**Kick-off: home battery tower**

Owners of solar houses want to use their midday surplus in the evening, and installers ask us for a store to go with separate high-voltage inverters. We need a stackable high-voltage battery tower: a floor-standing lithium store that two people carry in piece by piece, and that can grow later. Plan on 50,000 towers a year.

**Targets**
- Capacity: at least 12 kWh, extendable on the same spot to 19 kWh.
- Power: 9 kW continuous, down to nearly empty cells.
- Inverter: it takes 180 to 500 V DC. Its input holds 2 mF, and inrush must stay under 15 A. It connects by solar plugs with 4 mm pins, RJ45 data leads and an M6 earth lug.
- Room, in the 12 kWh size: 650 mm wide, 400 mm out from the wall, 1.6 m high.
- Handling: nothing carried in weighs over 45 kg or holds over 60 V DC. Installers join no live conductors by hand, and no finger can reach one.
- Place: garage, cellar or sheltered outside wall; IP55 to IEC 60529, -10 to 50 °C, silent.
- Standing: floors may be 12 mm out of level. A 250 N pull forward at the top must not bring the tower down.
- Transport: 2 g of shaking in any direction. If a unit is dropped on its long side, its cells must stay clear of the housing.
- Faults: a failing cell must not burst its housing. The tower must disconnect itself on a fault, even if a switching contact has welded.
- Works cost without cells: 1,200 euros at most.

We make power electronics cabinets. Final assembly is handwork, and nobody solders inside a housing. The tool budget covers one version of the main storage housing.

# The design

**Dividing 12 kWh into loads two people can carry**

1. **Sixteen cells to a module.** Lithium iron phosphate cells of 3.2 V, 53 Ah and 1.4 kg run from about 2.5 to 3.65 V. Sixteen in series reach 16 x 3.65 = 58.4 V, just under 60 V. Twenty would reach 73 V.
2. **Five modules.** Each stores 51.2 V x 53 Ah = 2.71 kWh. Four give only 10.9 kWh, and 160 V when empty. Five give 13.6 kWh and 200 to 292 V. Eight give 21.7 kWh and 467 V when full, so eight is the tallest tower.
3. **Current.** 9 kW at 200 V is 45 A. I size the power path for 50 A.

**Housings that are also the frame**

4. **No rack.** A rack for eight modules at 233 mm pitch would be 1,864 mm high from the first day, over the 1.6 m limit. Instead each module stands on the one below, and the tower grows only when the customer buys more.
5. **An extruded aluminium tube** forms each housing, 554 mm long with 3.5 mm walls. One section gives runners, tray rails and screw ports. A folded steel box would need all of these added. All five modules use the same shell.
6. **One row of cells.** Two rows side by side need 2 x 174 = 348 mm for cells, 7 mm for walls and 47 mm for the wall bracket: 402 mm, over the limit. A single row with its end plates is 444.5 mm long and leaves a bay at the right for connectors.
7. **Clamping the row.** I allow 17 kN for swelling cells. Two stainless straps of 30 x 1.2 mm give four runs: 17,000 / (4 x 36) = 118 MPa, against about 215 MPa yield. Steel braces fork round ribs on the shell's walls and catch the row if a module lands on its side.

**Connecting 256 V without touching it**

8. **A connector that mates as the module comes down.** Cables between modules would have installers joining live leads. Three 6 mm power contacts carry series, return and earth; four 2 mm contacts carry data and an interlock. The socket floats 0.8 mm each way and is centred by guides.
9. **Order of contact.** Earth pins are 2.5 mm longer than power pins, and signal contacts close last. On lifting, the interlock opens first, so the contactors can drop before the power pins part; a quick lift is to be tested.
10. **A copper bridge in the base** joins series to return. Without the base the circuit is open.
11. **Finger safety.** The power sockets on top of a module lie 9.2 mm down towers whose mouths narrow to 6.4 mm. The pins under a module are bare; on a loose module one of them is live, with one pole at under 60 V.

**Keeping water out and letting gas go**

12. **Gasketed steel plates close the ends**, under thin drawn covers. Large die-cast ends would need costlier tools and more metal. Drawn collars stop each 3 mm gasket at 2 mm.
13. **A relief valve** in each module's left plate opens at 10 kPa. Gas leaves through six slots in the cover.
14. **No fan.** Loss is estimated at 36 W a module. A full discharge at 50 A lasts 53/50 = 1.06 h, which warms 22.4 kg of cells by about 36 x 3,800 / (22.4 x 1,000) = 6 K.

**Lifting, lining up and standing**

15. **Die-cast handles** stand above each module and enter the covers of the next with 1 mm of play, so they also guide it. An M5 screw at each side locks the joint. One handle may have to take a whole module, 40 x 9.81 = 392 N; that is to be tested.
16. **A steel plinth** on four M10 feet. The tallest tower weighs about 319 kg, or 319 x 9.81 / 4 = 782 N a foot.
17. **A wall bracket.** The pull makes 250 N x 1.44 m = 360 N·m. The weight holds only 2,011 N x 0.118 m = 237 N·m about the front feet. Two steel angles behind the control unit make up the difference.

**Switching off when a contact has welded**

18. **Two contactors**, one in each pole with a 63 A fuse, do the normal work. If a contactor welds, the master board trips the two-pole breaker through its shunt release. The board's supply lies behind the breaker, so a tripped tower doesn't drain through it.
19. **Precharge** through 50 ohm: 467 / 50 = 9.3 A. The inverter's input takes 0.5 x 0.002 x 467² = 218 J, and the resistor bears pulses of 500 J.

**Making it, 50,000 towers a year**

- Shells: extruded 6063, then milled, drilled and tapped. Solid ports are drilled in one jig, so their pattern doesn't follow the extrusion's scatter.
- Plates, trays, covers, plinth: galvanised DX51D, pressed or drawn. The vented cover comes from the plain cover's tool with slots added.
- Handles: A380, die-cast; they need draft and cored backs.
- Contact carriers and fuse bases: PBT-GF30, moulded with draft and even walls.
- Bars: tinned copper, stamped. Module bars are 16 x 2 mm: 50/32 = 1.6 A/mm².
- Pins and sockets: cold formed from wire and plated.
- Bought: cells, fuses, contactors, breaker, relief valves, ports, feet, button.

**Order of assembly**

1. Stack, press and strap the cells; add the braces; bolt the row to its tray.
2. Fit the link carrier, laser weld the links, add bars, fuse and monitor board.
3. Slide the tray into its shell; close the left end; bolt the tray down at the right.
4. On the bench, solder leads to bare contacts, press on the housings, and close a split lock round the leads.
5. Fit the connectors, bolt up their leads, add the terminal guard, close the right end.
6. Build and wire the control chassis outside its shell, then slide it in.
7. On site: level the base, stack and screw the modules, anchor the wall angle, add the control unit, connect.

**Check against the brief**

- 12 kWh: met, 13.6 kWh nominal. Growing to 19: eight modules give 21.7 kWh; the base under that tower's full weight is to be tested.
- 9 kW: 10 kW by rating, at 200 V and 50 A; heating to be tested.
- 180 to 500 V: met, 200 V (five modules, empty) to 467 V (eight, full).
- Inrush under 15 A: 9.3 A at the start of precharge; the step as the main contactor closes is to be tested. Solar plugs, RJ45 and M6 earth: met.
- 650 x 400 x 1,600 mm: met, about 586 x 351 x 1,454 mm with feet and bracket fully out.
- 45 kg: met by estimate, 38 to 40 kg a module; to be weighed. With 100 mm of base and feet, an eighth module's handles end 100 + 8 x 233 + 46 = 2,010 mm up, over most heads: before towers over five modules are released, their upper modules need a hand-cranked lift, whose grip on them has to be worked out.
- 60 V: met, 58.4 V.
- No live joining by hand: met, as modules mate through their connectors and the solar plugs go in with breaker and inverter off. Finger safety: missed at one pin under a loose module, which a finger can reach; the sockets are to be tested. Before release that pin needs an insulating tip, and round it a sleeve that leaves no room for a finger beside the pin; their fit with the socket and the contact travel left must be settled so that the interlock still opens before that pin parts.
- IP55: to be tested. Only weight presses the connector's seals. The control unit gives about 75 N where seals and contacts need 68 N, a thin margin. It must grow before release, by softer seals or a fastening that draws the unit down.
- -10 to 50 °C: missed for charging below 0 °C, which these cells don't allow, as there is no heater; the rest is to be tested. The master board sends the inverter a charging limit of nil until every module's thermistors read above 0 °C, and opens the contactors if current still flows in. The tower can't be released until each module has a heating film under its cells; the film's power, feed and cost are still open. Silent: met as to fans, there are none.
- 12 mm floors: met, 15 mm of foot travel.
- 250 N pull: to be tested with the wall's anchors, also on eight modules, where the bracket must make up 250 x 2.14 - 3,129 x 0.118 = 166 N·m.
- 2 g shaking: to be tested. Endwise, the place to watch is the left plate at its collars, whose stress has to be worked out first.
- Drop on the side: to be tested. I expect local yielding at the braces' forks in a hard drop. The cells have about 47 mm to the shell's ribs; how much of that the yielding uses up must be calculated before release, and the forks thickened if it is too much.
- Failing cell: to be tested.
- Disconnection with a welded contact: provided by the breaker; to be tested.
- 1,200 euros: not costed; parts, tools and handwork still have to be priced. One module shell, one connector throughout, a shared cover tool and sheet-metal ends serve it.
- No soldering in housings: met.

The model doesn't have these changes yet: it still lacks the hand-cranked lift, the insulating tip and sleeve at the live pin, the softer seals or fastening for the control unit, and the heating films.

I accept two service limits. Links are welded, so modules are exchanged whole; and the control unit's fuses are a workshop job.

design.py (build123d, millimetres) builds the pieces and their assembly, and ends with product, the parts list, where each made piece names the folder of its shop programs. Its other words: bodies: what moves as one, the first standing still; joins: how the copies of a body hold; joints: a tree, each at 0 in the pose drawn; stops: copies that meet at the end of a range; order: each copy with the way it comes from, and how far; show: about six seconds of the product at work; limbs: a latch, tab or flap that bends as part of its piece; carries: the load of its use; yearly: how many are made in a year; spec: the ratings, loads, sizes and flows of such a product; tools: tool points with their payload; harnesses: wires and cables with their ends, holds and runs, cut to length. Part 1 of 4:

FILE: design.py
"""Stackable high-voltage battery tower: a base, five 51.2 V modules and a control unit.

Heights inside a unit count from its stacking plane, the top of the unit below.
Pieces at a unit's ends have X across the depth, Y upward and Z outward.
"""
from math import cos, dist, pi, radians, sin, tan

from build123d import *


# Tower
WIDTH, DEPTH, PITCH, MODULES = 585, 298, 233, 5
FOOT_H, BASE_H, CONTROL_H = 28, 72, 173.5
GAP = 2  # the dark seam between two units
DRAFT, FINE_DRAFT = 1, 0.5  # of moulded walls; of ribs and bores
MOULD_WALL, RIB, ROOT_R = 2.5, 1.8, 0.6  # of mouldings; the radius is at the feet of ribs and bosses
CLEAR = {3: 3.4, 4: 4.5, 5: 5.5, 6: 6.6, 8: 9, 10: 11}  # clearance holes
COARSE = {4: 0.7, 5: 0.8, 6: 1, 8: 1.25, 10: 1.5}  # thread pitches
CLINCH_HOLE, STANDOFF_HOLE = {5: 6.4, 6: 8.7}, {3: 4.2, 4: 7.2}  # for self-clinching nuts and standoffs
WELD_NUT_HOLE = {5: 7, 10: 12.5}  # centres a weld nut, DIN 929
INSERT_FLATS, INSERT_POST = {4: 6, 6: 9, 8: 11}, {4: 11, 6: 16, 8: 19}  # moulded-in inserts
INSERT_L, INSERT_TAP = {4: 9, 6: 13, 8: 15}, {4: 8, 6: 12, 8: 14}
INSERT_HEAD = {6: (15, 2), 8: (18, 2)}  # a head that stands proud of the plastic backs each bolted lap, out to the rim of its washer
LUGS = {  # neck and length count from the stud to the two ends of the barrel
    "Cable lug M6": dict(hole=6.4, palm=12, t=2, neck=12, length=22, barrel=7, bore=4.5),
    "Cable lug M8": dict(hole=8.4, palm=15, t=2, neck=15, length=25, barrel=7, bore=4.5),
    "Ring terminal M8": dict(hole=8.4, palm=14, t=0.8, neck=12, length=17, barrel=3.2, bore=1.6)}
WASHER, FLANGE_NUT_H = {5: 1, 6: 1.5, 8: 2}, 6  # thickness of washers; height of the M6 flange nut
TAPPER, TAPPER_HEAD, TAPPER_PILOT, TAPPER_BOSS = 3.9, 7.5, 3.3, 8.5  # screws that hold mouldings
SMALL_TAPPER, SMALL_PILOT, SMALL_BOSS = 2.9, 2.3, 6.5  # screws of lid, guard and monitor board
O_RINGS = {"Post seal": (6, 1.5), "Gland seal": (13, 1.5), "Panel seal": (22, 1), "Valve seal": (42, 2)}  # bore and cord
GROOVE_W, GROOVE_DEEP = 1.25, 0.75  # in cords

# Extruded shells
SHELL_L, SHELL_D, SHELL_R = 554, 297, 5
WALL = 3.5
PORT_IN, PORT_Y, PORT_BOSS = 9, 75, 11  # screw ports; the two on the floor are the tray's rails
PORT_BORE, PORT_DRILL, PORT_TAP = 4.2, 18, 15  # extruded solid; one jig drills and taps each end M5, to the plates' pattern
RUNNER_Y, RUNNER_W = 139, 6  # the runners that a unit stands on
LIP_W, LIP_T, LIP_PLAY = 8, 3, 1  # lips that guide the tray as it slides in
HEEL_DROP, HEEL_D, HEEL_RIB = 24, 6, 4  # under each handle, two dimples of the sealing plate bear on ribs of the roof

# Ends of the units
COVER_T, COVER_SEAM, COVER_PROUD, COVER_R, COVER_EDGE = 1, 1, 0.5, 6, 4
END_W = (WIDTH - SHELL_L) / 2
RECESS, RECESS_RADII, RECESS_BEND = 2.5, (6.5, 10.5, 13), 2  # dimples that sink the screw heads
COVER_SCREW_IN = 20.5
SPONGE, SPONGE_SET = 3, 2  # most sponge seals, free and fitted
PLATE_T, PLATE_IN, GASKET_W, GASKET_EYE = 1.5, 1, 8, 14  # sealing plate and its gasket
PLATE_OUT = SPONGE_SET + PLATE_T
GASKET_STOP = CLEAR[5] + PLATE_T  # a collar round each screw sets the gasket's squeeze and earths the shell
BEAD, BEAD_H, BEADS = (180, 8, 3), 2, [(0, 85), (0, 130)]  # they stiffen a module's plates
BREATHER_AT, BREATHER_HOLE = (100, 103), 12.3  # gland hole M12, in the control unit
VALVE_AT, VALVE_HOLE = (-110, 165), 40.3  # gland hole M40, at the end of the free channel behind a module's cells
GAS_SLOT, GAS_SLOTS = (40, 4), [(VALVE_AT[0], 70 + 10 * k) for k in range(6)]  # vent gas leaves by the rear of the left cover

# Handle, which also guides and locks the unit above
HANDLE_W, HANDLE_H, HANDLE_R, HANDLE_T = 130, 46, 14, 7.5  # 1 short of the cover above, whose free edge springs in to it
HAND_W, HAND_H, HAND_Y, HAND_R = 96, 28, 15, 8  # opening for four fingers
HANDLE_FOOT_W, HANDLE_FOOT_H, HANDLE_FOOT_Y = 172, 30, -17
HANDLE_BACK, HANDLE_RIM, HANDLE_PLAY, HANDLE_LEAD = 3.5, 4, 0.5, 1.5  # both top edges lead the next unit in
HANDLE_SEAT, HANDLE_SEAT_D, HANDLE_BOSS, DIE_DRAFT = 6, 11, 16, 5  # screw seats, joint screw's boss, and the draft of what the die cores
JOINT_Z, JOINT_TURNS, LIFT = 37.5, 15, 70  # joint screw; the lift that frees a unit
NOTCH_W, NOTCH_OUT = HANDLE_W + 2, PLATE_OUT + HANDLE_T + 1.2  # where a handle passes a cover's rim

# Stack connector
LINK_X = 228  # its middle, which leaves 35 for the fingers behind the right handle
CONTACT_PITCH, GUIDE_Y, FLOAT_Y = 22, 38, 58
SERIES, RETURN, EARTH = (0, -CONTACT_PITCH), (0, 0), (0, CONTACT_PITCH)
SIGNAL_X, SIGNAL_Y = 9, 11  # data pair and interlock pair
FLANGE, FLANGE_T, FLANGE_SCREW, FLANGE_PILOT = (52, 132, 6), 3, (17, 58), 11.5
LAND_H, FLANGE_GASKET_T, FLANGE_GASKET_W = 1, 1.5, 5  # a flange bears on its land, with the gasket round it
COLLAR, COLLAR_H, COLLAR_WALL, COLLAR_PLAY = (36, 96, 6), 31, 2, 0.5
FLOAT_Z, FLOAT_L, FLOAT_HOLE, FLOAT_CUP = -14.5, 3, 6.6, 17.5  # the socket floats 0.8 each way on two shoulders
FLOAT_SEAL, FLOAT_SEAL_W = (41, 101, 8.5), 4
SOCKET_PLATE, SOCKET_SKIRT = (42, 102, 9), 10  # the skirt keeps the plate flat on its seal
TOWER_H, CUP_H, SEAT_L, SEAT_TIGHT = 28, 35, 6, 0.03
OVERTRAVEL = 2  # free beyond every pin and tower once the runners have seated; roof and floor may bow 1 together
POWER = dict(pin=6, collar=9.6, boss=14, barrel=7, wire=4.6, cup=13, tail=14,  # pin, and solder cup for 10 mm2
             bore=7.5, deep=18, tube=9, seat=10.5, tower=15, lip=9,  # socket; its tower's lip keeps a finger 7 off it, and the band in it
             strip=0.2, fingers=8, finger=1.9, ring=2, slope=5, press=0.2)  # contact band
SIGNAL = dict(pin=2, collar=4, boss=7.4, barrel=2.4, wire=1.2, cup=3.5, tail=7,  # for 0.35 mm2
              bore=3.2, deep=10.5, tube=4.2, seat=5.6, tower=9, lip=2,
              strip=0.15, fingers=6, finger=0.7, ring=1.5, slope=3.5, press=0.15)
GUIDE_D, GUIDE_RIB, GUIDE_SLEEVE, BRIDGE_D, BRIDGE_LEG = 6, 2, 10.5, 4.5, 15
GUIDE_TIP, EARTH_TIP, POWER_TIP, SIGNAL_TIP = 2.5, 3, 5.5, 17.5  # they mate in this order
SEAL, SEAL_W = (58, 140, 10), 3  # a unit's own weight presses this ring and the collar's seal: both are soft closed-cell sponge, 25 kPa at most
COLLAR_SEAL_T, COLLAR_SEAL_PLAY = 6, 1.4  # a second, deeper seal on the collar's rim takes up the bow of roof and floor
LOCK, LOCK_OFF, LOCK_RIM, LOCK_PLAY = (37, 97, 6.5), 6.5, 6, 0.1  # the back plate that bars the contacts' way out
LOCK_SLEEVE, LOCK_POST, LOCK_PILOT = 9.9, 7, 7.5  # behind a power and a signal contact; its screws' holes
LOCK_EAR, LOCK_SPLIT = 8, 0.3  # the two halves of a lock lap under its screws
BRIDGE_COAT, BRIDGE_PLAY = 0.3, 0.6  # epoxy on the bridge, and what the lock leaves free beside that, each side
BRIDGE_CAP, BRIDGE_CAP_Y, BRIDGE_CAP_H, BRIDGE_CAP_NICK = (32, 51, 5), -8.5, 27, 15
SOCKET_Z, LOCK_BACK, LOCK_LAP = -WALL - FLANGE_T - SPONGE_SET - MOULD_WALL, LOCK_OFF + MOULD_WALL, LOCK_OFF + MOULD_WALL / 2
PLUG_TOP, PLUG_BOSS_Z, GUIDE_FLOOR = CUP_H + MOULD_WALL, TOWER_H + OVERTRAVEL, GUIDE_TIP - OVERTRAVEL

# Base
PLINTH_R, PLINTH_CORNER = 7, 6
PLINTH_T, PLINTH_RETURN, PLINTH_CAP = 1.5, 20, 8  # its sheet, its bottom flanges and the caps that close its ends
BOX_T, BOX_BEND, BOX_RELIEF = 2.5, 2.5, 1.5  # the box at each end that carries two feet
BOX_X, BOX_TOP = (LINK_X - 38, WIDTH / 2 - PLINTH_T), -15
HATCH, HATCH_X, HATCH_SCREW_Y = (64, 136, 5), LINK_X + 5.5, 76  # the way in for the socket
HATCH_COVER, HATCH_COVER_T = (69, 164, 4), 1
LUG_T, LUG_X, LUG_NUT_H, BASE_STUD = 2, LINK_X - 32, 4, (LINK_X + 33.5, -15)
LUG_H, LUG_LEAD, LUG_LEAN, LUG_R = 50, 10, 20, 5  # its tip leans inward and leads the first module in
FOOT_X, FOOT_D, FOOT_RIM, FOOT_DOME, FOOT_NECK = 261.5, 44, 14, 17, (14, 19.5)
FOOT_Y, FOOT_L, FOOT_TRAVEL = 118, 62, 15  # M10
PLINTH_L, BOX_L, BOX_Z = WIDTH - 2 * PLINTH_CAP, DEPTH - 2 * PLINTH_R, PLINTH_T - BASE_H

# Tray of a module and chassis of the control unit
TRAY_L, TRAY_W, TRAY_T, TRAY_NOTCH = 550, 288, 1.5, (150, 140, 5)
STOP_Y, STOP_W, STOP_H, STOP_SCREW = 107, 50, 22, 12  # four turned-up stops, each between two screws of a sealing plate
STOP_PLAY = 1  # at the end that is not screwed, so that both plates seat on the shell
STUD_D, EARTH_STUDS = 6, [(244, 112), (216, 112)]
HOLD_DOWN_X, HOLD_DOWN_DRILL, HOLD_DOWN_TAP = 196, 11.5, 10  # two blind M5 holes in the rails take a tray's bolts, beside the cells
CHASSIS_STUDS = [EARTH_STUDS[0], (-200, -48)]  # the second takes the earth post's lead
RAIL_Z = GAP + PORT_IN + PORT_BOSS / 2
TRAY_Z = RAIL_Z + TRAY_T

# Cell stack
CELLS, CELL_T, CELL_W, CELL_H = 16, 24, 174, 165  # 3.2 V, 53 Ah
POLE, POLE_H, POLE_Y, VENT = (16, 22, 2), 3, 61.5, (12, 26, 5)
CUSHION_T, CUSHION_SET, CUSHION_IN = 2, 1.5, 4
FILM, LINER_T, FLOOR_SHEET_W = 0.5, 1, 200  # insulating sheets
LINER_RIM, LINER_PLAY, LINER_R, PAD_T = 12, 0.25, 0.5, 1.5  # a liner's rim laps floor and side sheets; the heat pad lies between the rims
STACK_X = -48  # leaves a bay for the connectors
PRESS_T, PRESS_W, PRESS_H, PRESS_R, PRESS_WALL = 18, 180, 153, 10, 3  # end plates; they hold the straps 2.5 off the side sheets
PRESS_VOIDS, PRESS_BOLT_Y, PRESS_TAP, PRESS_DRILL = ((4.5, 20), (23, 39), (51, 62.5), (71.5, 83)), 45, 22, 26
BRACE_T, BRACE_W, BRACE_Z, BRACE_SCREW_Y, BRACE_TAP = 2.5, 28, 97.5, 67, 11
PRONG_W, PRONG_L, PRONG_PLAY = 12, 10, 1  # of the fork at each end of a brace
STRAP_T, STRAP_W, STRAP_Z, STRAP_SEAM = 1.2, 30, (16, 114), 0.1  # for a swelling force of 17 kN
CELL_LINK, CELL_LINK_T, HUMP, SENSE_TAB, SIGHT_HOLE = (44, 26, 2), 1.5, 3.4, 8, 3
BAR_W, BAR_T, BAR_END, NEGATIVE_Y, SADDLE_XS = 16, 2, 9, -91.5, (-120, 0, 120)
CARRIER_L, CARRIER_Y = 448, (-104, 87)
FENCE_Y, DUCT_Y, BARRIER_Y, BARRIER_H = 78, 17, 46, 9
LID_Z, LID_T, LID_SCREW_X, LID_TONGUE = 16, 1, 178.5, (48, 58, 3)
CUP_D, STACK_PLAY = 14, 1  # sunk screw seats; slots take up the scatter of the stack's length
BRACKET_X, BRACKET_Y, BRACKET_OFF, BRACKET_RIM = (-106, 90), (26, 178), 3, 10
BRACKET_FEET, BRACKET_PILOT = [(x, y) for x in (-BRACE_SCREW_Y, BRACE_SCREW_Y) for y in (75, 122)], 12  # on the end plate's solid webs
TERMINAL_Z, TERMINAL_OUT, TERMINAL_FENCE, FUSE_PITCH = 160, 20, 38, 61  # strip fuse 61, M8; the fences stand 6.7 over the bolts' heads
GUARD_X, GUARD_Y, GUARD_Z, GUARD_T = (-106, -68, -42), (80, 133, 200.5), (11, 40.5), 2  # an L over fuse, terminals and bars, up to the lid
GUARD_POST, GUARD_PILOT_Z, GUARD_GATE, LEAD_ANGLES = (-76.5, 144), 27.5, 10, (-90, -30)  # its screw; the gates and ways of the two leads
BOARD_T, BOARD_R, BOARD_SCREW_IN, BOARD_HOLE = 1.6, 3, 5, 3.2
MONITOR, MONITOR_AT, MONITOR_OUT = (124, 110), (21, 105), 12
YOKE_W, YOKE_H, YOKE_FOOT, YOKE_LEAN, YOKE_SLOT = 16, 36, 5, 5, (3, 6, 1)  # the yoke that the leads are tied to
YOKE_RIB_H, YOKE_RIB_Y, YOKE_SEAT = 5, 5.5, 2
THERMISTOR, THERMISTOR_H, SENSED_CELLS = (10, 5), 3, (1, 9)  # a cool cell and a warm one
TAP_Y, END_TAP_Y = 45, 51  # where the sensing wires are welded on
TIE_BRIDGE, TIE_GAP, LOOM_Y = (18, 4), 1.5, 28  # bridges for cable ties
CELL_PITCH = CELL_T + CUSHION_SET
CELL_XS = [(k - (CELLS - 1) / 2) * CELL_PITCH for k in range(CELLS)]
GAP_XS = [x + CELL_PITCH / 2 for x in CELL_XS[:-1]]
ROW_L = CELLS * CELL_PITCH - CUSHION_SET
PRESS_X, CELL_Z = ROW_L / 2 + LINER_T, FILM + PAD_T
SEAT_X, STACK_END = PRESS_X + PRESS_T / 2, PRESS_X + PRESS_T
CELL_TOP = TRAY_Z + CELL_Z + CELL_H
BAR_Z = CELL_TOP + POLE_H + CELL_LINK_T
CARRIER_DROP = TRAY_Z + PRESS_H - CELL_TOP
TERMINALS, FUSED_TERMINAL = [(-POLE_Y, TERMINAL_Z), (NEGATIVE_Y, TERMINAL_Z)], (NEGATIVE_Y, TERMINAL_Z - FUSE_PITCH)
TERMINAL_POSTS = {TERMINAL_OUT: TERMINALS, TERMINAL_OUT + BAR_T: [FUSED_TERMINAL]}  # by the height of their inserts' heads
FENCE_SPAN = TERMINAL_Z - 14, GUARD_Y[-1] - GUARD_T - 0.5  # between the poles: from under the washers, past the bends of the bars, to the guard's roof
LOOM_XS = [*CELL_XS[3:-1:4], SEAT_X - 3]
YOKE_SLOTS = [((k - 1.5) * SIGNAL_Y - MONITOR_AT[0], 0) for k in range(8)]
YOKE_X = STACK_X + STACK_END + MONITOR_OUT + BOARD_T + YOKE_H

# Control unit, outside
BUTTON_X, BUTTON_Z, BUTTON_D, BUTTON_H, BUTTON_CAP = -240.5, 139, 25, 2.2, 17
BUTTON_BARREL, BUTTON_HOLE, BUTTON_L, BUTTON_TRAVEL, BUTTON_TAB = 22, 22.3, 30, 3, 5.5  # 22 mm device
BREAKER_Z, BREAKER_WELL, BREAKER_WELL_DEEP, BREAKER_RIM = 110, (70, 50, 5), 9.5, 8.1
BREAKER_OPENING, FLAP_WINDOW, FLAP_WINDOW_Y = (82, 84, 2), (86, 94, 4), -7  # in plate and cover
PORTS_Z, PORT_WELL, PORT_WELL_DEEP, PORT_RIM = 103, (216, 76, 6), 22, 14  # with 21 for a finger at each side of each cap
PORT_OPENING, WELL_FLANGE, WELL_RIM, WELL_PILOT, WINDOW_PLAY = (224, 84, 8), 12, 2.5, 10.5, 0.5
WELL_FLANGE_T, WELL_RIB, WELL_RIB_H = 2, 1.4, 9.5  # a rib from screw to screw backs the gasket
FLAP, FLAP_Y, FLAP_T, FLAP_SKIRT, FLAP_OPEN = (80, 72, 4), -5.5, 2.5, 6, 140  # a skirt on three sides keeps it flat on its seal
HINGE_Y, HINGE_Z, HINGE_PIN, HINGE_SEAT, HINGE_BORE, HINGE_L = 35, 12, 2, 1.98, 2.2, 60
KNUCKLE_X, KNUCKLE_W, KNUCKLE_D, CHEEK_W, CHEEK_D = 22, 8, 6, 3.6, 7
CATCH_Y, CATCH_W, CATCH_T, CATCH_H, BARB, CATCH_FOOT, CATCH_BEND = -36.5, 12, 1.2, 15.3, 0.8, 1, 5.5
DATA_PORTS = [(x, 17) for x in (-72, -24, 24, 72)]  # inverter, network, link out, link in
NEGATIVE_PORT, POSITIVE_PORT, EARTH_POST = (-72, -19), (-24, -19), (48, -19)
CAP_SEAT, PORT_TAIL, DATA_TAIL = 5, 16, 20  # caps on the data ports; threads of the ports
POST_HEX, POST_COLLAR, POST_OUT, POST_IN = 14, 5, 14, 20  # earth post M6
ANGLE_L, ANGLE_LEG, ANGLE_T, ANGLE_R, ANGLE_HOLE = 240, 36, 2.5, 5, 23  # anti-tip angles
ANGLE_SCREW_X, ANGLE_SLOT_X, ANGLE_SLOT, ANGLE_Z, RIVET_HOLE, RIVET_HEAD = 100, 60, 14, 105, 9, 1.5
FLAP_Z = BREAKER_RIM + SPONGE_SET - (HINGE_BORE - HINGE_PIN) / 2  # the seal takes up the hinge's play

# Control unit, inside
RAIL_W, RAIL_TROUGH, RAIL_H, RAIL_T, RAIL_L, RAIL_SLOTS = 35, 27, 7.5, 1, 75, 25  # EN 60715
BREAKER_W, BREAKER_L, BREAKER_NOSE, BREAKER_SHOULDER, BREAKER_D = 35.6, 85, 45, 44, 68  # DIN 43880, two poles
BREAKER_FOOT, BREAKER_MOUTH, END_STOP_W = 5.5, 24, 8
RELEASE_W, RELEASE_D, RELEASE_MOUTH = 17.8, 60, 4  # the shunt release by which the master board trips the breaker, DIN 43880
TOGGLE_Z, TOGGLE_D, TOGGLE_L, TOGGLE_SWING = 63, 14, 16, 60
UPRIGHT_X, UPRIGHT_W, UPRIGHT_H, UPRIGHT_FOOT, UPRIGHT_T = 196.5, 56, 142, 44, 3  # breaker bracket
UPRIGHT_SCREWS = [(x, y) for x in (-36, -16) for y in (-19, 19)]
PLUS_Y, MINUS_Y, FUSE_X, SHUNT_X, CONTACTOR_X = 10, 62, 80, -32, -125  # the two power lanes
FUSE_POST_H, FUSE_FOOT, FUSE_SCREW_X = 30, (108, 28, 5), 47
FOOT_PLATE, MAIN_BAR_W, MAIN_BAR_END, JOGGLE = 3, 20, 8.5, 24
CONTACTOR_D, CONTACTOR_H, CONTACTOR_POLE, EAR_X = 44, 58, 13, 28
RELAY_AT, RESISTOR_AT, RESISTOR_SCREWS = (-35, -45), (-130, -45), [(-14.5, -18.5), (14.5, 18.5)]
RELAY_H, RELAY_POLES, RELAY_COIL, TAB_H, SHUNT_TAB = 36, [(-12, 6), (12, 6)], [(-6, -9), (6, -9)], 8, 10
RESISTOR_LUG, RESISTOR_AXIS, COIL_LEAD_Z = 35, 13, 14
PORT_FUSE = (-170, -118)  # guards the precharge and sensing wires from the port's side
SHUNT_BOARD, SHUNT_BOARD_Z, SHUNT_BOARD_HOLE = (34, 30), 7.5, 3  # fuses both sensing wires on the shunt's tabs
SENSOR_PAD = (30, 36, 3)  # film between a live bar and its thermistor
STAY_W, STAY_FOOT, STAY_SCREW, STAY_AT, STAY_BOSS_H = 30, 22, 8, (9, -28), 12.5  # it carries the port well
CHASSIS_TIES = {"x": {"port sense": (-20, -76), "resistor lane": (-128, -78), "supply": (60, -66), "stack": (172, -42), "main": (180, 50)},
                "y": {"rear lane": (20, 88), "front lane": (20, -20), "coils": (-80, -84), "contactors": (-80, -15)}}
PARTITION_TIES = {"x": {"volts": (76, -80), "button": (-80, -80), "trip": (95, 76)},
                  "y": {"12 V": (101, -55), "chain": (101, 5), "drivers": (-16, -88), "shunt": (26, 88), "thermistors": (62, 88)}}
SUPPLY, SUPPLY_AT, STANDOFF_L = (100, 80), (146, -98), 10
PARTITION, PARTITION_X, PARTITION_T, PARTITION_LIP = (220, 206), -10, 1, 10
PILLAR, PILLAR_H, MASTER, TAPPED_COLLAR = (100, 90), 80, (180, 140), 1.3
TOGGLE_X, MOUTH_X = UPRIGHT_X + RAIL_H + TOGGLE_Z, UPRIGHT_X + RAIL_H + BREAKER_MOUTH
RELEASE_UP, RAIL_UP = (BREAKER_W + RELEASE_W) / 2, RELEASE_W / 2  # their middles, over the breaker's
LINK_SPAN = FUSE_X - SHUNT_X - FUSE_PITCH
MAIN_FUSES, SHUNT_AT = [(FUSE_X, PLUS_Y), (FUSE_X, MINUS_Y)], (SHUNT_X, MINUS_Y)
SMALL_FUSES = [(FUSE_X, PLUS_Y - LINK_SPAN), (FUSE_X, MINUS_Y + LINK_SPAN)]
FUSE_BASES = [*MAIN_FUSES, SHUNT_AT, *SMALL_FUSES, PORT_FUSE]
BAR_SENSORS, TAG_Z = [((FUSE_X + SHUNT_X) / 2, y) for y in (PLUS_Y, MINUS_Y)], FUSE_POST_H + BAR_T
PORT_FLOOR_X = PORT_WELL_DEEP - SHELL_L / 2
STAY_X, STAY_H = PORT_FLOOR_X + MOULD_WALL + STAY_BOSS_H, PORTS_Z + STAY_AT[1] - TRAY_Z
CONTACTORS = [(CONTACTOR_X, PLUS_Y), (CONTACTOR_X, MINUS_Y)]

# Sockets on the boards: kind, place, and the nets from pin 1 on
TAPS = [f"TAP{k}" for k in range(CELLS + 1)]
THERMISTOR_NETS, TOWER_LINK = ["NTC1", "GND", "NTC2", "GND"], [None, None, "LINK_GND", "LINK_CANH", "LINK_CANL"]
MONITOR_PLUGS = {
    "J1": ("JST PHD 2x7", (-40, 46), [*TAPS[::-2], None, *THERMISTOR_NETS]),
    "J2": ("JST PHD 2x4", (7, 46), TAPS[-2::-2]),
    "J3": ("JST XA 2", (-40, -49), ["UP-", "UP+"]),
    "J4": ("JST XA 3", (-18, -49), ["DOWN-", "DOWN+", None])}
SUPPLY_PLUGS = {
    "J1": ("Mini-Fit 2", (-30, 28.25), ["HV+", "HV-"]),
    "J2": ("Mini-Fit 2", (-18, 28.25), ["HV+", "HV-"]),
    "J3": ("JST VH 2", (36, 29), ["+12V", "GND"])}
MASTER_PLUGS = {
    "J1": ("JST VH 2", (81, -9), ["+12V", "GND"]),
    "J2": ("JST XA 4", (83, 46), ["DOWN-", "DOWN+", "LOOP_OUT", "LOOP_IN"]),
    "J3": ("JST PH 4", (62, 63), THERMISTOR_NETS),
    "J4": ("JST XA 6", (-16, -63), ["COIL+", "POSITIVE_COIL", "COIL+", "NEGATIVE_COIL", "COIL+", "PRECHARGE_COIL"]),
    "J5": ("JST XA 5", (-37, -63), ["BUTTON", "GND", "LAMP+", "LAMP-", None]),
    "J6": ("JST XA 2", (26, 63), ["SHUNT+", "SHUNT-"]),
    "J7": ("Mini-Fit 2x3", (42, -60), ["PORT+", None, "HV+", None, "HV-"]),
    "J8": ("RJ45", (-75, 48), ["485_B", "485_A", "INV_GND", "INV_CANH", "INV_CANL"]),
    "J9": ("RJ45", (-73, 16), []),
    "J10": ("RJ45", (-75, -16), TOWER_LINK),
    "J11": ("RJ45", (-75, -48), TOWER_LINK),
    "J12": ("JST XA 3", (83, 27), ["TRIP+", "TRIP-", None])}
SHUNT_PLUGS = {"J1": ("JST XA 2", (0, 0), MASTER_PLUGS["J6"][2])}
JACKS, JACK_PEG = {"J8": -7.6, "J9": -6, "J10": -7.6, "J11": -7.6}, 5.7  # where each jack has its two pegs

ORIGIN, LOCK_HALVES = [(0, 0)], {"Contact lock": -1, "Lock closer": 1}
AS_BUILT, FLIPPED, REVERSED = Rot(0, 0, 0), Rot(180, 0, 0), Rot(0, 0, 180)


# Patterns

def pair(x, y=0):
    return [(-x, y), (x, y)]


def across(y, x=0):
    return [(x, -y), (x, y)]


def corners(x, y):
    return pair(x, -y) + pair(x, y)


def about(centres, points):
    return [(cx + x, cy + y) for cx, cy in centres for x, y in points]


def mirrored(half):
    """The points, and their images beyond the Y axis on the way back."""
    return half + [(-x, *rest) for x, *rest in half[::-1]]


def screw_ports(height):
    """Ports in the corners, the floor and the roof of a shell, and half way up a module's walls."""
    side, low, high = SHELL_D / 2 - PORT_IN, GAP + PORT_IN, height - PORT_IN
    walls = pair(side, low) + pair(side, high) + (pair(side, (low + high) / 2) if height == PITCH else [])
    return walls + pair(PORT_Y, low) + pair(PORT_Y, high)


def cover_screws(height):
    return about([(0, (height + GAP) / 2)], corners(SHELL_D / 2 - COVER_SCREW_IN, (height - GAP) / 2 - COVER_SCREW_IN))


def board_screws(size):
    x, y = (side / 2 - BOARD_SCREW_IN for side in size)
    return corners(x, y) + {MASTER: across(y), MONITOR: pair(x)}.get(size, [])


def well_screws(opening):
    x, y = ((side + WELL_FLANGE) / 2 for side in opening[:2])
    return corners(x, y) + (corners(x / 3, y) if opening == PORT_OPENING else [])


POWER_CONTACTS, SIGNAL_CONTACTS = [SERIES, RETURN, EARTH], corners(SIGNAL_X, SIGNAL_Y)
HEELS, HOLD_DOWNS = pair(PORT_Y, PITCH - HEEL_DROP), across(PORT_Y, HOLD_DOWN_X)
CARRIER_TIES = about([(x, 0) for x in LOOM_XS], across(LOOM_Y))
PILLARS = about([(PARTITION_X, 0)], corners(*PILLAR))
STAY_BOSSES, STAY_SCREWS = about([STAY_AT], pair(STAY_SCREW)), across(STAY_SCREW, STAY_FOOT - STAY_SCREW)
SCREWED_FEET = [  # the thickness under the heads, and their places
    (FOOT_PLATE, about(FUSE_BASES, pair(FUSE_SCREW_X)) + about([*CONTACTORS, RELAY_AT], pair(EAR_X)) + about([RESISTOR_AT], RESISTOR_SCREWS)),
    (UPRIGHT_T, about([(UPRIGHT_X, 0)], UPRIGHT_SCREWS)), (TRAY_T, about([(STAY_X, -STAY_AT[0])], STAY_SCREWS))]
CHASSIS_SCREWS = [at for _, places in SCREWED_FEET for at in places]


# Sketches

def disc(d):
    with BuildSketch() as sketch:
        Circle(d / 2)
    return sketch.sketch


def oblong(w, h, r=0, grow=0):
    with BuildSketch() as sketch:
        if r:
            RectangleRounded(w + 2 * grow, h + 2 * grow, r + grow)
        else:
            Rectangle(w + 2 * grow, h + 2 * grow)
    return sketch.sketch


def slot(length, w, angle=0):
    with BuildSketch() as sketch:
        SlotOverall(length, w, rotation=angle)
    return sketch.sketch


def hexagon(flats):
    with BuildSketch() as sketch:
        RegularPolygon(flats / 2, 6, major_radius=False)
    return sketch.sketch


def outline(points):
    """A polygon; a third number rounds that corner."""
    with BuildSketch() as sketch:
        Polygon(*[p[:2] for p in points], align=None)
        for x, y, r in (p for p in points if len(p) == 3):
            fillet(sketch.vertices().sort_by_distance((x, y, 0))[0], r)
    return sketch.sketch


def bent(points, t, r):
    """The section of a strip t thick, with its middle on the points and bends of inside radius r."""
    points = [Vector(p) for p in points]
    ways = [(b - a).normalized() for a, b in zip(points, points[1:])]
    right, left = [], []
    for p, a, b in zip(points, [ways[0], *ways], [*ways, ways[-1]]):
        mitre, turn = Vector(-a.Y - b.Y, a.X + b.X) * (t / 2 / (1 + a.dot(b))), a.cross(b).Z
        for side, q, inside in ((left, p + mitre, turn > 0), (right, p - mitre, turn < 0)):
            side.append((q.X, q.Y, r if inside else r + t) if abs(turn) > 1e-6 else (q.X, q.Y))
    return outline(right + left[::-1])


# Features of the piece that is being built

def pad(sketch, z0, z1, at=ORIGIN, draft=0, on=Plane.XY, mode=Mode.ADD):
    """Extrudes the sketch from z0 to z1 over a plane, at each place; with draft it narrows toward z1."""
    solid = extrude(sketch, abs(z1 - z0), dir=(0, 0, 1), taper=draft, mode=Mode.PRIVATE)
    if z1 < z0:
        solid = mirror(solid, Plane.XY, mode=Mode.PRIVATE)
    with Locations(*[on.location * Pos(x, y, z0) for x, y in at]):
        add(solid, mode=mode)


def pocket(sketch, z0, z1, at=ORIGIN, draft=0, on=Plane.XY):
    pad(sketch, z0, z1, at, draft, on, Mode.SUBTRACT)


def cored(d, z0, z1, at=ORIGIN):
    """A hole over a core pin, d across at half its depth."""
    pocket(disc(d + abs(z1 - z0) * tan(radians(FINE_DRAFT))), z0, z1, at, FINE_DRAFT)


def trim(sketch, z0, z1, at=ORIGIN, on=Plane.XY):
    pad(sketch, z0, z1, at, 0, on, Mode.INTERSECT)


def turned(sketch, at=ORIGIN, mode=Mode.ADD):
    """Revolves a half section (radius, height) about an upright axis at each place."""
    solid = revolve(Plane.XZ * sketch, Axis.Z, mode=Mode.PRIVATE)
    with Locations(*at):
        add(solid, mode=mode)


def insert_body(d):
    """What the moulding holds of an insert, under z = 0: its hexagon takes the torque and its waist the pull."""
    flats, length = INSERT_FLATS[d], INSERT_L[d]
    with BuildPart(mode=Mode.PRIVATE) as body:
        pad(disc(flats - 1), -length, 0)
        pad(hexagon(flats), -length / 2, 0)
        pad(hexagon(flats), -length, -0.75 * length)
        if d in INSERT_HEAD:
            pad(disc(INSERT_HEAD[d][0]), -INSERT_HEAD[d][1], 0)
    return body.part


def insert_rooms(d, mouth, at, turn=AS_BUILT):
    body = insert_body(d)
    with Locations(*[Pos(x, y, mouth) * turn for x, y in at]):
        add(body, mode=Mode.SUBTRACT)


def round_roots(piece, z, walled=False):
    """Rounds the feet of all that stands on the level z, and of the wall round it."""
    floors = [face for face in piece.faces().filter_by(Plane.XY) if abs(face.center().Z - z) < 1e-4]
    fillet([edge for face in floors for wire in (face.wires() if walled else face.inner_wires()) for edge in wire.edges()], ROOT_R)


def seal_groove(ring):
    """Takes an O-ring in the face z = 0 of a flange."""
    bore, cord = O_RINGS[ring]
    pocket(disc(bore + 2 * GROOVE_W * cord) - disc(bore), 0, GROOVE_DEEP * cord)


def tie_arch(t):
    """The middle line of a tie bridge in a wall t thick."""
    root, rise = TIE_BRIDGE[0] / 2, t + TIE_GAP
    return mirrored([(-root - t, t / 2), (-root, t / 2), (rise - root, rise + t / 2)])


def tie_bridges(z, t, at, along="x"):
    """Strips raised out of the wall that stands on z, so that a cable tie passes under them."""
    strip = extrude(Plane.XZ * bent(tie_arch(t), t, t / 3), TIE_BRIDGE[1] / 2, both=True, mode=Mode.PRIVATE)
    with Locations(*[Location((x, y, z), (0, 0, 90 * "xy".index(along))) for x, y in at]):
        Box(*TIE_BRIDGE, t, align=(Align.CENTER, Align.CENTER, Align.MIN), mode=Mode.SUBTRACT)
        add(strip)


def flat(sketch, t, *cuts):
    """A piece cut from sheet; each cut is a sketch and its places."""
    with BuildPart() as piece:
        pad(sketch, 0, t)
        for cut, at in cuts:
            pocket(cut, 0, t, at)
    return piece.part


# Housings

def shell_section(height):
    middle, inner = (height + GAP) / 2, SHELL_D / 2 - WALL
    with BuildSketch() as section:
        with Locations((0, middle)):
            RectangleRounded(SHELL_D, height - GAP, SHELL_R)
            Rectangle(2 * inner, height - GAP - 2 * WALL, mode=Mode.SUBTRACT)
        with Locations(*pair(RUNNER_Y, GAP)):
            RectangleRounded(RUNNER_W, 2 * GAP, 0.8)
        with Locations(*pair(inner - LIP_W / 2 + 1, TRAY_Z + LIP_PLAY + LIP_T / 2)):
            RectangleRounded(LIP_W + 2, LIP_T, 1)
        for y, z in screw_ports(height):
            inward = (90 if z < middle else -90) if abs(y) == PORT_Y else (0 if y < 0 else 180)
            in_corner = 0 if abs(y) == PORT_Y or z == middle else (1 if (z > middle) == (y < 0) else -1)
            with Locations(Location((y, z), inward)), Locations((-1, in_corner)):
                RectangleRounded(PORT_BOSS + 2, PORT_BOSS + 2 * abs(in_corner), 2)
        if height == PITCH:
            with Locations(*about(HEELS, [(0, -HEEL_D / 2)])):
                RectangleRounded(HEEL_RIB, HEEL_DROP - PORT_IN, 1, align=(Align.CENTER, Align.MIN))
    return section.sketch


def connector_seat(face, inward, play):
    """The window and four countersunk holes for one half of the stack connector."""
    sink, through = face + inward * (TAPPER_HEAD - CLEAR[4]) / 2, face + inward * WALL
    pocket(oblong(*COLLAR, play), face, through, [(LINK_X, 0)])
    turned(outline([(0, face), (TAPPER_HEAD / 2, face), (CLEAR[4] / 2, sink), (CLEAR[4] / 2, through), (0, through)]),
           about([(LINK_X, 0)], corners(*FLANGE_SCREW)), Mode.SUBTRACT)


def shell_tube(height):
    pad(shell_section(height), -SHELL_L / 2, SHELL_L / 2, on=Plane.YZ)
    for side in (-1, 1):
        for d, deep in ((PORT_BORE, PORT_DRILL), (5, PORT_TAP)):
            pocket(disc(d), side * SHELL_L / 2, side * (SHELL_L / 2 - deep), screw_ports(height), on=Plane.YZ)
    connector_seat(GAP, 1, COLLAR_PLAY)


def make_module_shell():
    with BuildPart() as shell:
        shell_tube(PITCH)
        connector_seat(PITCH, -1, COLLAR_PLAY / 2)
        for d, deep in ((PORT_BORE, HOLD_DOWN_DRILL), (5, HOLD_DOWN_TAP)):
            pocket(disc(d), RAIL_Z, RAIL_Z - deep, HOLD_DOWNS)
    return shell.part


def make_control_shell():
    with BuildPart() as shell:
        shell_tube(CONTROL_H)
        pocket(disc(BUTTON_HOLE), SHELL_D / 2 - WALL, SHELL_D / 2, [(BUTTON_X, BUTTON_Z)], on=Plane.XZ)
        pocket(disc(RIVET_HOLE), -SHELL_D / 2, WALL - SHELL_D / 2, pair(ANGLE_SCREW_X, ANGLE_Z), on=Plane.XZ)
    return shell.part


def end_gasket(height):
    middle, rim = [(0, (height + GAP) / 2)], oblong(SHELL_D, height - GAP, SHELL_R, -PLATE_IN)
    inset = 2 * (PLATE_IN + GASKET_W)
    with BuildPart() as gasket:
        pad(rim, 0, SPONGE, middle)
        pocket(oblong(SHELL_D - inset, height - GAP - inset), 0, SPONGE, middle)
        pad(disc(GASKET_EYE), 0, SPONGE, screw_ports(height))
        pocket(disc(GASKET_STOP), 0, SPONGE, screw_ports(height))
    return gasket.part


def make_module_gasket():
    return end_gasket(PITCH)


def make_control_gasket():
    return end_gasket(CONTROL_H)


def sealing_plate(height, *cuts):
    with BuildPart() as plate:
        pad(oblong(SHELL_D, height - GAP, SHELL_R, -PLATE_IN), 0, PLATE_T, [(0, (height + GAP) / 2)])
        pad(disc(GASKET_STOP), -SPONGE_SET, 0, screw_ports(height))
        pocket(disc(CLEAR[5]), -SPONGE_SET, PLATE_T, screw_ports(height))
        if height == PITCH:
            pad(oblong(*BEAD, BEAD_H), PLATE_T, PLATE_T + BEAD_H, BEADS, 45)
            pocket(oblong(*BEAD, BEAD_H), 0, BEAD_H, BEADS, 45)
            pad(disc(HEEL_D + 2 * SPONGE_SET), 0, -SPONGE_SET, HEELS, 45)
            pocket(disc(HEEL_D + 2 * SPONGE_SET), PLATE_T, PLATE_T - SPONGE_SET, HEELS, 45)
        pocket(disc(STANDOFF_HOLE[4]), 0, PLATE_T, cover_screws(height))
        for cut, at in cuts:
            pocket(cut, 0, PLATE_T, at)
    return plate.part


def well_cuts(opening, z):
    return (oblong(*opening), [(0, z)]), (disc(CLEAR[4]), about([(0, z)], well_screws(opening)))


def make_vent_plate():
    return sealing_plate(PITCH, (disc(CLEAR[5]), pair(STOP_Y, TRAY_Z + STOP_SCREW)), (disc(VALVE_HOLE), [VALVE_AT]))


def make_service_plate():
    return sealing_plate(PITCH)


def make_port_plate():
    return sealing_plate(CONTROL_H, *well_cuts(PORT_OPENING, PORTS_Z))


def make_breaker_plate():
    return sealing_plate(CONTROL_H, (disc(CLEAR[5]), pair(STOP_Y, TRAY_Z + STOP_SCREW)), (disc(BREATHER_HOLE), [BREATHER_AT]),
                         *well_cuts(BREAKER_OPENING, BREAKER_Z))


def drawn_pan(size, middle, rim, edge, t):
    """A pan t thick that closes an end of the tower, open toward its rim."""
    for inset, mode in ((0, Mode.ADD), (t, Mode.SUBTRACT)):
        with BuildPart(mode=Mode.PRIVATE) as form:
            pad(oblong(*size, -inset), rim, END_W - inset, [(0, middle)])
            fillet(form.edges().group_by(Axis.Z)[-1], edge - inset)
        add(form.part, mode=mode)


def cover_size(height):
    return DEPTH, height - GAP + 2 * COVER_PROUD, COVER_R


def cover_pan(height, notches):
    """A shallow drawn pan with sunk screw seats; its rim is notched where a handle passes."""
    skin, (floor, slope, edge) = END_W - COVER_T / 2, RECESS_RADII
    with BuildPart() as pan:
        drawn_pan(cover_size(height), (height + GAP) / 2, COVER_SEAM, COVER_EDGE, COVER_T)
        for hole, at in ((CLEAR[4], cover_screws(height)), (CLEAR[6], [(0, JOINT_Z)])):
            pocket(disc(2 * edge - 1), END_W - COVER_T, END_W, at)
            turned(bent([(hole / 2, skin - RECESS), (floor, skin - RECESS), (slope, skin), (edge, skin)], COVER_T, RECESS_BEND), at)
        pocket(oblong(NOTCH_W, 2 * COVER_EDGE), 0, NOTCH_OUT, [(0, y) for y in notches])
    return pan.part


def make_module_cover():
    return cover_pan(PITCH, (GAP, PITCH))


def make_vent_cover():
    with BuildPart() as cover:
        add(make_module_cover())
        pocket(slot(*GAS_SLOT), END_W - COVER_T, END_W, GAS_SLOTS)
    return cover.part

def make_port_cover():
    with BuildPart() as cover:
        add(cover_pan(CONTROL_H, (GAP,)))
        pocket(oblong(*PORT_WELL, WINDOW_PLAY), END_W - COVER_T, END_W, [(0, PORTS_Z)])
    return cover.part


def make_breaker_cover():
    with BuildPart() as cover:
        add(cover_pan(CONTROL_H, (GAP,)))
        pocket(oblong(*FLAP_WINDOW), END_W - COVER_T, END_W, [(0, BREAKER_Z + FLAP_WINDOW_Y)])
    return cover.part


def handle_outline():
    loop, foot = HANDLE_W / 2, HANDLE_FOOT_W / 2
    low, shoulder = HANDLE_FOOT_Y - HANDLE_FOOT_H / 2, HANDLE_FOOT_Y + HANDLE_FOOT_H / 2
    return outline(mirrored([(foot, low, 5), (foot, shoulder, 5), (loop, shoulder, 3), (loop, HANDLE_H, HANDLE_R)]))


def handle_lead(face, inward):
    """The section that a lead-in takes off the top edge of one face."""
    return outline([(HANDLE_H - HANDLE_LEAD, face), (HANDLE_H, face), (HANDLE_H, face + inward * HANDLE_LEAD)][::inward])


def make_handle():
    """A die casting with solid legs, so that a module may hang from one handle; bar and foot are cored between them."""
    bar, span = HANDLE_H - HAND_Y - HAND_H / 2, HAND_W - 2 * HAND_R
    screws = pair(PORT_Y, -PORT_IN)
    with BuildPart() as handle:
        pad(handle_outline(), HANDLE_PLAY, HANDLE_T, draft=2 * DRAFT)
        pocket(oblong((span - HANDLE_BOSS) / 2, bar - 2 * HANDLE_RIM, 4), HANDLE_T, HANDLE_BACK, pair((span + HANDLE_BOSS) / 4, HANDLE_H - bar / 2), DIE_DRAFT)
        pocket(oblong(span - HANDLE_BOSS, HANDLE_FOOT_H - 2 * HANDLE_RIM, 8), HANDLE_T, HANDLE_BACK, [(0, HANDLE_FOOT_Y)], DIE_DRAFT)
        fillet(handle.faces().filter_by_position(Axis.Z, HANDLE_BACK - 0.01, HANDLE_BACK + 0.01).edges(), 1.5)
        pocket(oblong(HAND_W, HAND_H, HAND_R), HANDLE_T, 0, [(0, HAND_Y)], DIE_DRAFT)
        hand = [w for f in handle.faces().filter_by(Plane.XY) for w in f.inner_wires() if w.bounding_box().size.X > span]
        fillet([e for w in hand for e in w.edges()], 1)
        pad(oblong(HANDLE_FOOT_W, HANDLE_FOOT_H, 5, -1), HANDLE_PLAY, 0, [(0, HANDLE_FOOT_Y)], DIE_DRAFT)
        for face, inward in ((HANDLE_T, -1), (HANDLE_PLAY, 1)):
            pocket(handle_lead(face, inward), -HANDLE_W / 2, HANDLE_W / 2, on=Plane.YZ)
        pocket(disc(HANDLE_SEAT_D), HANDLE_T, HANDLE_SEAT, screws, DIE_DRAFT)
        pocket(disc(CLEAR[5]), 0, HANDLE_SEAT, screws)
        pocket(disc(5), 0, HANDLE_T, [(0, JOINT_Z)])  # tapped M5
    return handle.part


# Stack connector

def connector_flange(face, inward):
    """A land that bears on the shell's wall, a ledge for the gasket, and four blind screw bosses."""
    ledge, back, screws = face + inward * LAND_H, face + inward * FLANGE_T, corners(*FLANGE_SCREW)
    pad(oblong(*FLANGE, -FLANGE_GASKET_W), ledge, face, draft=DRAFT)
    pad(oblong(*FLANGE), ledge, back, draft=DRAFT)
    pad(disc(TAPPER_BOSS), back, face + inward * (FLANGE_PILOT + COLLAR_WALL), screws, DRAFT)
    cored(TAPPER_PILOT, face, face + inward * FLANGE_PILOT, screws)


def make_socket_shroud():
    under = -WALL - FLANGE_T
    with BuildPart() as shroud:
        pad(oblong(*COLLAR), -WALL, COLLAR_H, draft=DRAFT)
        chamfer(shroud.edges().group_by(Axis.Z)[-1], 1.2)
        connector_flange(-WALL, -1)
        pad(disc(INSERT_POST[4]), under, FLOAT_Z, across(FLOAT_Y), DRAFT)
        round_roots(shroud, under)
        pocket(oblong(*COLLAR, -COLLAR_WALL), under, COLLAR_H, draft=DRAFT)
        insert_rooms(4, FLOAT_Z, across(FLOAT_Y), FLIPPED)
    return shroud.part


def make_socket_body():
    """Hangs under the shroud by two cups, and closes its opening against a sponge ring."""
    top, guides, floats, boss = SOCKET_Z + MOULD_WALL, across(GUIDE_Y), across(FLOAT_Y), SOCKET_Z - LOCK_OFF
    sleeve_bore = GUIDE_D + 0.6
    with BuildPart() as body:
        pad(oblong(*SOCKET_PLATE), SOCKET_Z, top, draft=DRAFT)
        pad(oblong(FLOAT_CUP, 2 * FLOAT_Y + FLOAT_CUP, 8, 0.8), SOCKET_Z, top, draft=DRAFT)
        pad(disc(POWER["tower"]), top, TOWER_H, POWER_CONTACTS, DRAFT)
        pad(disc(SIGNAL["tower"]), top, TOWER_H, SIGNAL_CONTACTS, DRAFT)
        pad(disc(GUIDE_SLEEVE), top, COLLAR_H, guides, FINE_DRAFT)
        round_roots(body, top)
        pad(oblong(*SOCKET_PLATE), SOCKET_Z, SOCKET_Z - SOCKET_SKIRT, draft=DRAFT)
        pocket(oblong(*SOCKET_PLATE, -RIB), SOCKET_Z - SOCKET_SKIRT, SOCKET_Z, draft=DRAFT)
        pad(disc(FLOAT_CUP), SOCKET_Z, FLOAT_Z - FLOAT_L, floats, DRAFT)
        pad(disc(POWER["tower"]), SOCKET_Z, boss + 1, POWER_CONTACTS, DRAFT)
        pad(disc(SMALL_BOSS), SOCKET_Z, boss, guides, DRAFT)
        round_roots(body, SOCKET_Z)
        pocket(disc(FLOAT_CUP - 2 * COLLAR_WALL), top, FLOAT_Z - 0.2, floats, DRAFT)
        cored(FLOAT_HOLE, FLOAT_Z, FLOAT_Z - FLOAT_L, floats)
        pocket(disc(POWER["seat"] + 0.6), boss + 1, SOCKET_Z, POWER_CONTACTS, FINE_DRAFT)
        for size, at in ((POWER, POWER_CONTACTS), (SIGNAL, SIGNAL_CONTACTS)):
            mouth, lip = size["pin"] / 2 + 0.2, TOWER_H - size["lip"]
            throat = mouth + (size["lip"] - 1) * tan(radians(FINE_DRAFT))
            cored(size["seat"], SOCKET_Z, SOCKET_Z + SEAT_L, at)
            pocket(disc(size["tube"] + 1), SOCKET_Z + SEAT_L, lip, at, FINE_DRAFT)
            turned(outline([(0, lip), (throat, lip), (mouth, TOWER_H - 1), (mouth + 1, TOWER_H), (0, TOWER_H)]), at, Mode.SUBTRACT)
        pocket(disc(sleeve_bore), COLLAR_H, GUIDE_FLOOR, guides, FINE_DRAFT)
        turned(outline([(0, COLLAR_H - 5), (sleeve_bore / 2 + 0.8, COLLAR_H), (0, COLLAR_H)]), guides, Mode.SUBTRACT)
        cored(SMALL_PILOT, boss, GUIDE_FLOOR - 3, guides)
    return body.part


def guide_pin():
    """Two crossed ribs with a tapered nose."""
    r = GUIDE_D / 2
    with BuildPart() as pin:
        pad(oblong(2 * GUIDE_D, GUIDE_RIB), CUP_H, GUIDE_TIP, draft=FINE_DRAFT)
        pad(oblong(GUIDE_RIB, 2 * GUIDE_D), CUP_H, GUIDE_TIP, draft=FINE_DRAFT)
        turned(outline([(0, GUIDE_TIP), (r / 2, GUIDE_TIP), (r - 0.3, GUIDE_TIP + 3), (r, CUP_H), (0, CUP_H)]), mode=Mode.INTERSECT)
    return pin.part


def make_plug_housing():
    floor, boss, guide = GAP + WALL, PLUG_TOP + LOCK_OFF, guide_pin()
    with BuildPart() as housing:
        connector_flange(floor, 1)
        pad(oblong(*COLLAR, COLLAR_PLAY + COLLAR_WALL), floor, PLUG_TOP, draft=DRAFT)
        pocket(oblong(*COLLAR, COLLAR_PLAY), floor, CUP_H, draft=DRAFT)
        round_roots(housing, floor + FLANGE_T)
        pad(disc(POWER["boss"]), PLUG_TOP, boss - 1, POWER_CONTACTS, DRAFT)
        pad(disc(SMALL_BOSS), PLUG_TOP, boss, across(GUIDE_Y), DRAFT)
        round_roots(housing, PLUG_TOP, walled=True)
        cored(SMALL_PILOT, boss, boss - LOCK_PILOT, across(GUIDE_Y))
        pad(disc(POWER["boss"]), CUP_H, PLUG_BOSS_Z, POWER_CONTACTS, DRAFT)
        pad(disc(SIGNAL["boss"]), CUP_H, PLUG_BOSS_Z, SIGNAL_CONTACTS, DRAFT)
        round_roots(housing, CUP_H, walled=True)
        with Locations(*across(GUIDE_Y)):
            add(guide)
        pocket(disc(POWER["collar"] + 0.6), boss - 1, PLUG_TOP, POWER_CONTACTS, FINE_DRAFT)
        for size, at in ((POWER, POWER_CONTACTS), (SIGNAL, SIGNAL_CONTACTS)):
            pocket(disc(size["collar"]), PLUG_TOP - SEAT_L, PLUG_TOP, at)
            pocket(disc(size["pin"] + 0.2), PLUG_BOSS_Z, PLUG_TOP, at)
    return housing.part


def lock_ways(side):
    """What one half of a lock leaves free, as a solid: the other half's side, a slot for the base's coated bridge, and slits for the signal wires."""
    bridge, slit = BRIDGE_D + 2 * (BRIDGE_COAT + BRIDGE_PLAY), SIGNAL["barrel"] + 0.5
    with BuildPart(mode=Mode.PRIVATE) as ways:
        pad(oblong(LOCK[0] + LOCK_SPLIT, LOCK[1] + LOCK_EAR), POWER["tail"], 0, [(-side * LOCK[0] / 2, 0)], FINE_DRAFT)
        pad(oblong(bridge, CONTACT_PITCH), POWER["tail"], 0, [(0, -CONTACT_PITCH / 2)], FINE_DRAFT)
        pad(slot(2 * SIGNAL_X + slit, slit), LOCK_BACK, 0, across(SIGNAL_Y), FINE_DRAFT)
    return ways.part


def lock_half(side):
    """Screwed to the back of a plug or socket, which is z = 0. A sleeve behind each contact's collar takes the mating force.
    The lock is split along the power contacts, so that it closes round leads that are soldered already."""
    ears, (own, other) = across(GUIDE_Y), (LOCK_BACK, LOCK_OFF)[::side]
    with BuildPart() as lock:
        pad(oblong(*LOCK), LOCK_BACK, LOCK_OFF - LOCK_RIM, draft=DRAFT)
        pocket(oblong(*LOCK, -MOULD_WALL), LOCK_OFF - LOCK_RIM, LOCK_OFF, draft=DRAFT)
        pad(disc(LOCK_SLEEVE), LOCK_OFF, LOCK_PLAY, POWER_CONTACTS, FINE_DRAFT)
        pad(disc(LOCK_POST), LOCK_OFF, LOCK_PLAY, SIGNAL_CONTACTS, FINE_DRAFT)
        round_roots(lock, LOCK_OFF, walled=True)
        pad(disc(POWER["barrel"] + 2 * MOULD_WALL), LOCK_BACK, POWER["tail"], POWER_CONTACTS, DRAFT)
        round_roots(lock, LOCK_BACK)
        cored(POWER["barrel"] + 0.4, POWER["tail"], 0, POWER_CONTACTS)
        add(lock_ways(side), mode=Mode.SUBTRACT)
        pad(disc(LOCK_EAR), LOCK_LAP, own, ears)
        pocket(disc(LOCK_EAR + LOCK_SPLIT), LOCK_LAP, other, ears)
        pocket(disc(CLEAR[3]), LOCK_OFF, LOCK_BACK, ears)
    return lock.part


def make_contact_lock():
    return lock_half(LOCK_HALVES["Contact lock"])


def make_lock_closer():
    return lock_half(LOCK_HALVES["Lock closer"])


def socket_top(size):
    return TOWER_H - size["lip"] - 0.2


def contact_tail(size, collar, root, way):
    """Half section of a solder cup and of the knurled collar that is pressed into the moulding; the cup points the way."""
    barrel, wire, seat = size["barrel"] / 2, size["wire"] / 2, (collar + SEAT_TIGHT) / 2
    end, floor = size["tail"], size["tail"] - size["cup"]
    section = [(0, floor), (wire, floor), (wire, end), (barrel, end), (barrel, 0), (seat, 0), (seat, 0.4 - SEAT_L), (seat - 0.1, -SEAT_L)]
    return [(r, root + way * z) for r, z in section]


def socket_section(size):
    """The band stands on a step in the bore, and the pin's tip runs on into a narrower one."""
    tube, bore, pilot = size["tube"] / 2, size["bore"] / 2, size["pin"] / 2 + 0.2
    top = socket_top(size)
    step, floor = top - size["ring"] - 2 * size["slope"] - 0.2, top - size["deep"]
    return [*contact_tail(size, size["seat"], SOCKET_Z, -1), (tube, SOCKET_Z + SEAT_L), (tube, top),
            (bore, top), (bore, step), (pilot, step), (pilot, floor), (0, floor)]


def pin_section(size, tip):
    pin = size["pin"] / 2
    return [*contact_tail(size, size["collar"], PLUG_TOP, 1), (pin, PLUG_TOP - SEAT_L), (pin, tip, pin / 2), (0, tip)]


def contact(section):
    with BuildPart() as piece:
        turned(outline(section))
    return piece.part


def make_power_socket():
    return contact(socket_section(POWER))


def make_signal_socket():
    return contact(socket_section(SIGNAL))


def make_power_pin():
    return contact(pin_section(POWER, POWER_TIP))


def make_earth_pin():
    return contact(pin_section(POWER, EARTH_TIP))


def make_signal_pin():
    return contact(pin_section(SIGNAL, SIGNAL_TIP))


def band_radii(size):
    """Of a band's corners and of its fingers' bends; then from the axis to the middle of the strip, at its flats and at its fingers' crowns."""
    t = size["strip"]
    corner = 2 * t
    flats = (size["bore"] / 2 + SEAT_TIGHT - corner - t) * cos(pi / size["fingers"]) + corner
    return corner, 4 * corner, flats + t / 2, size["pin"] / 2 - size["press"] + t / 2
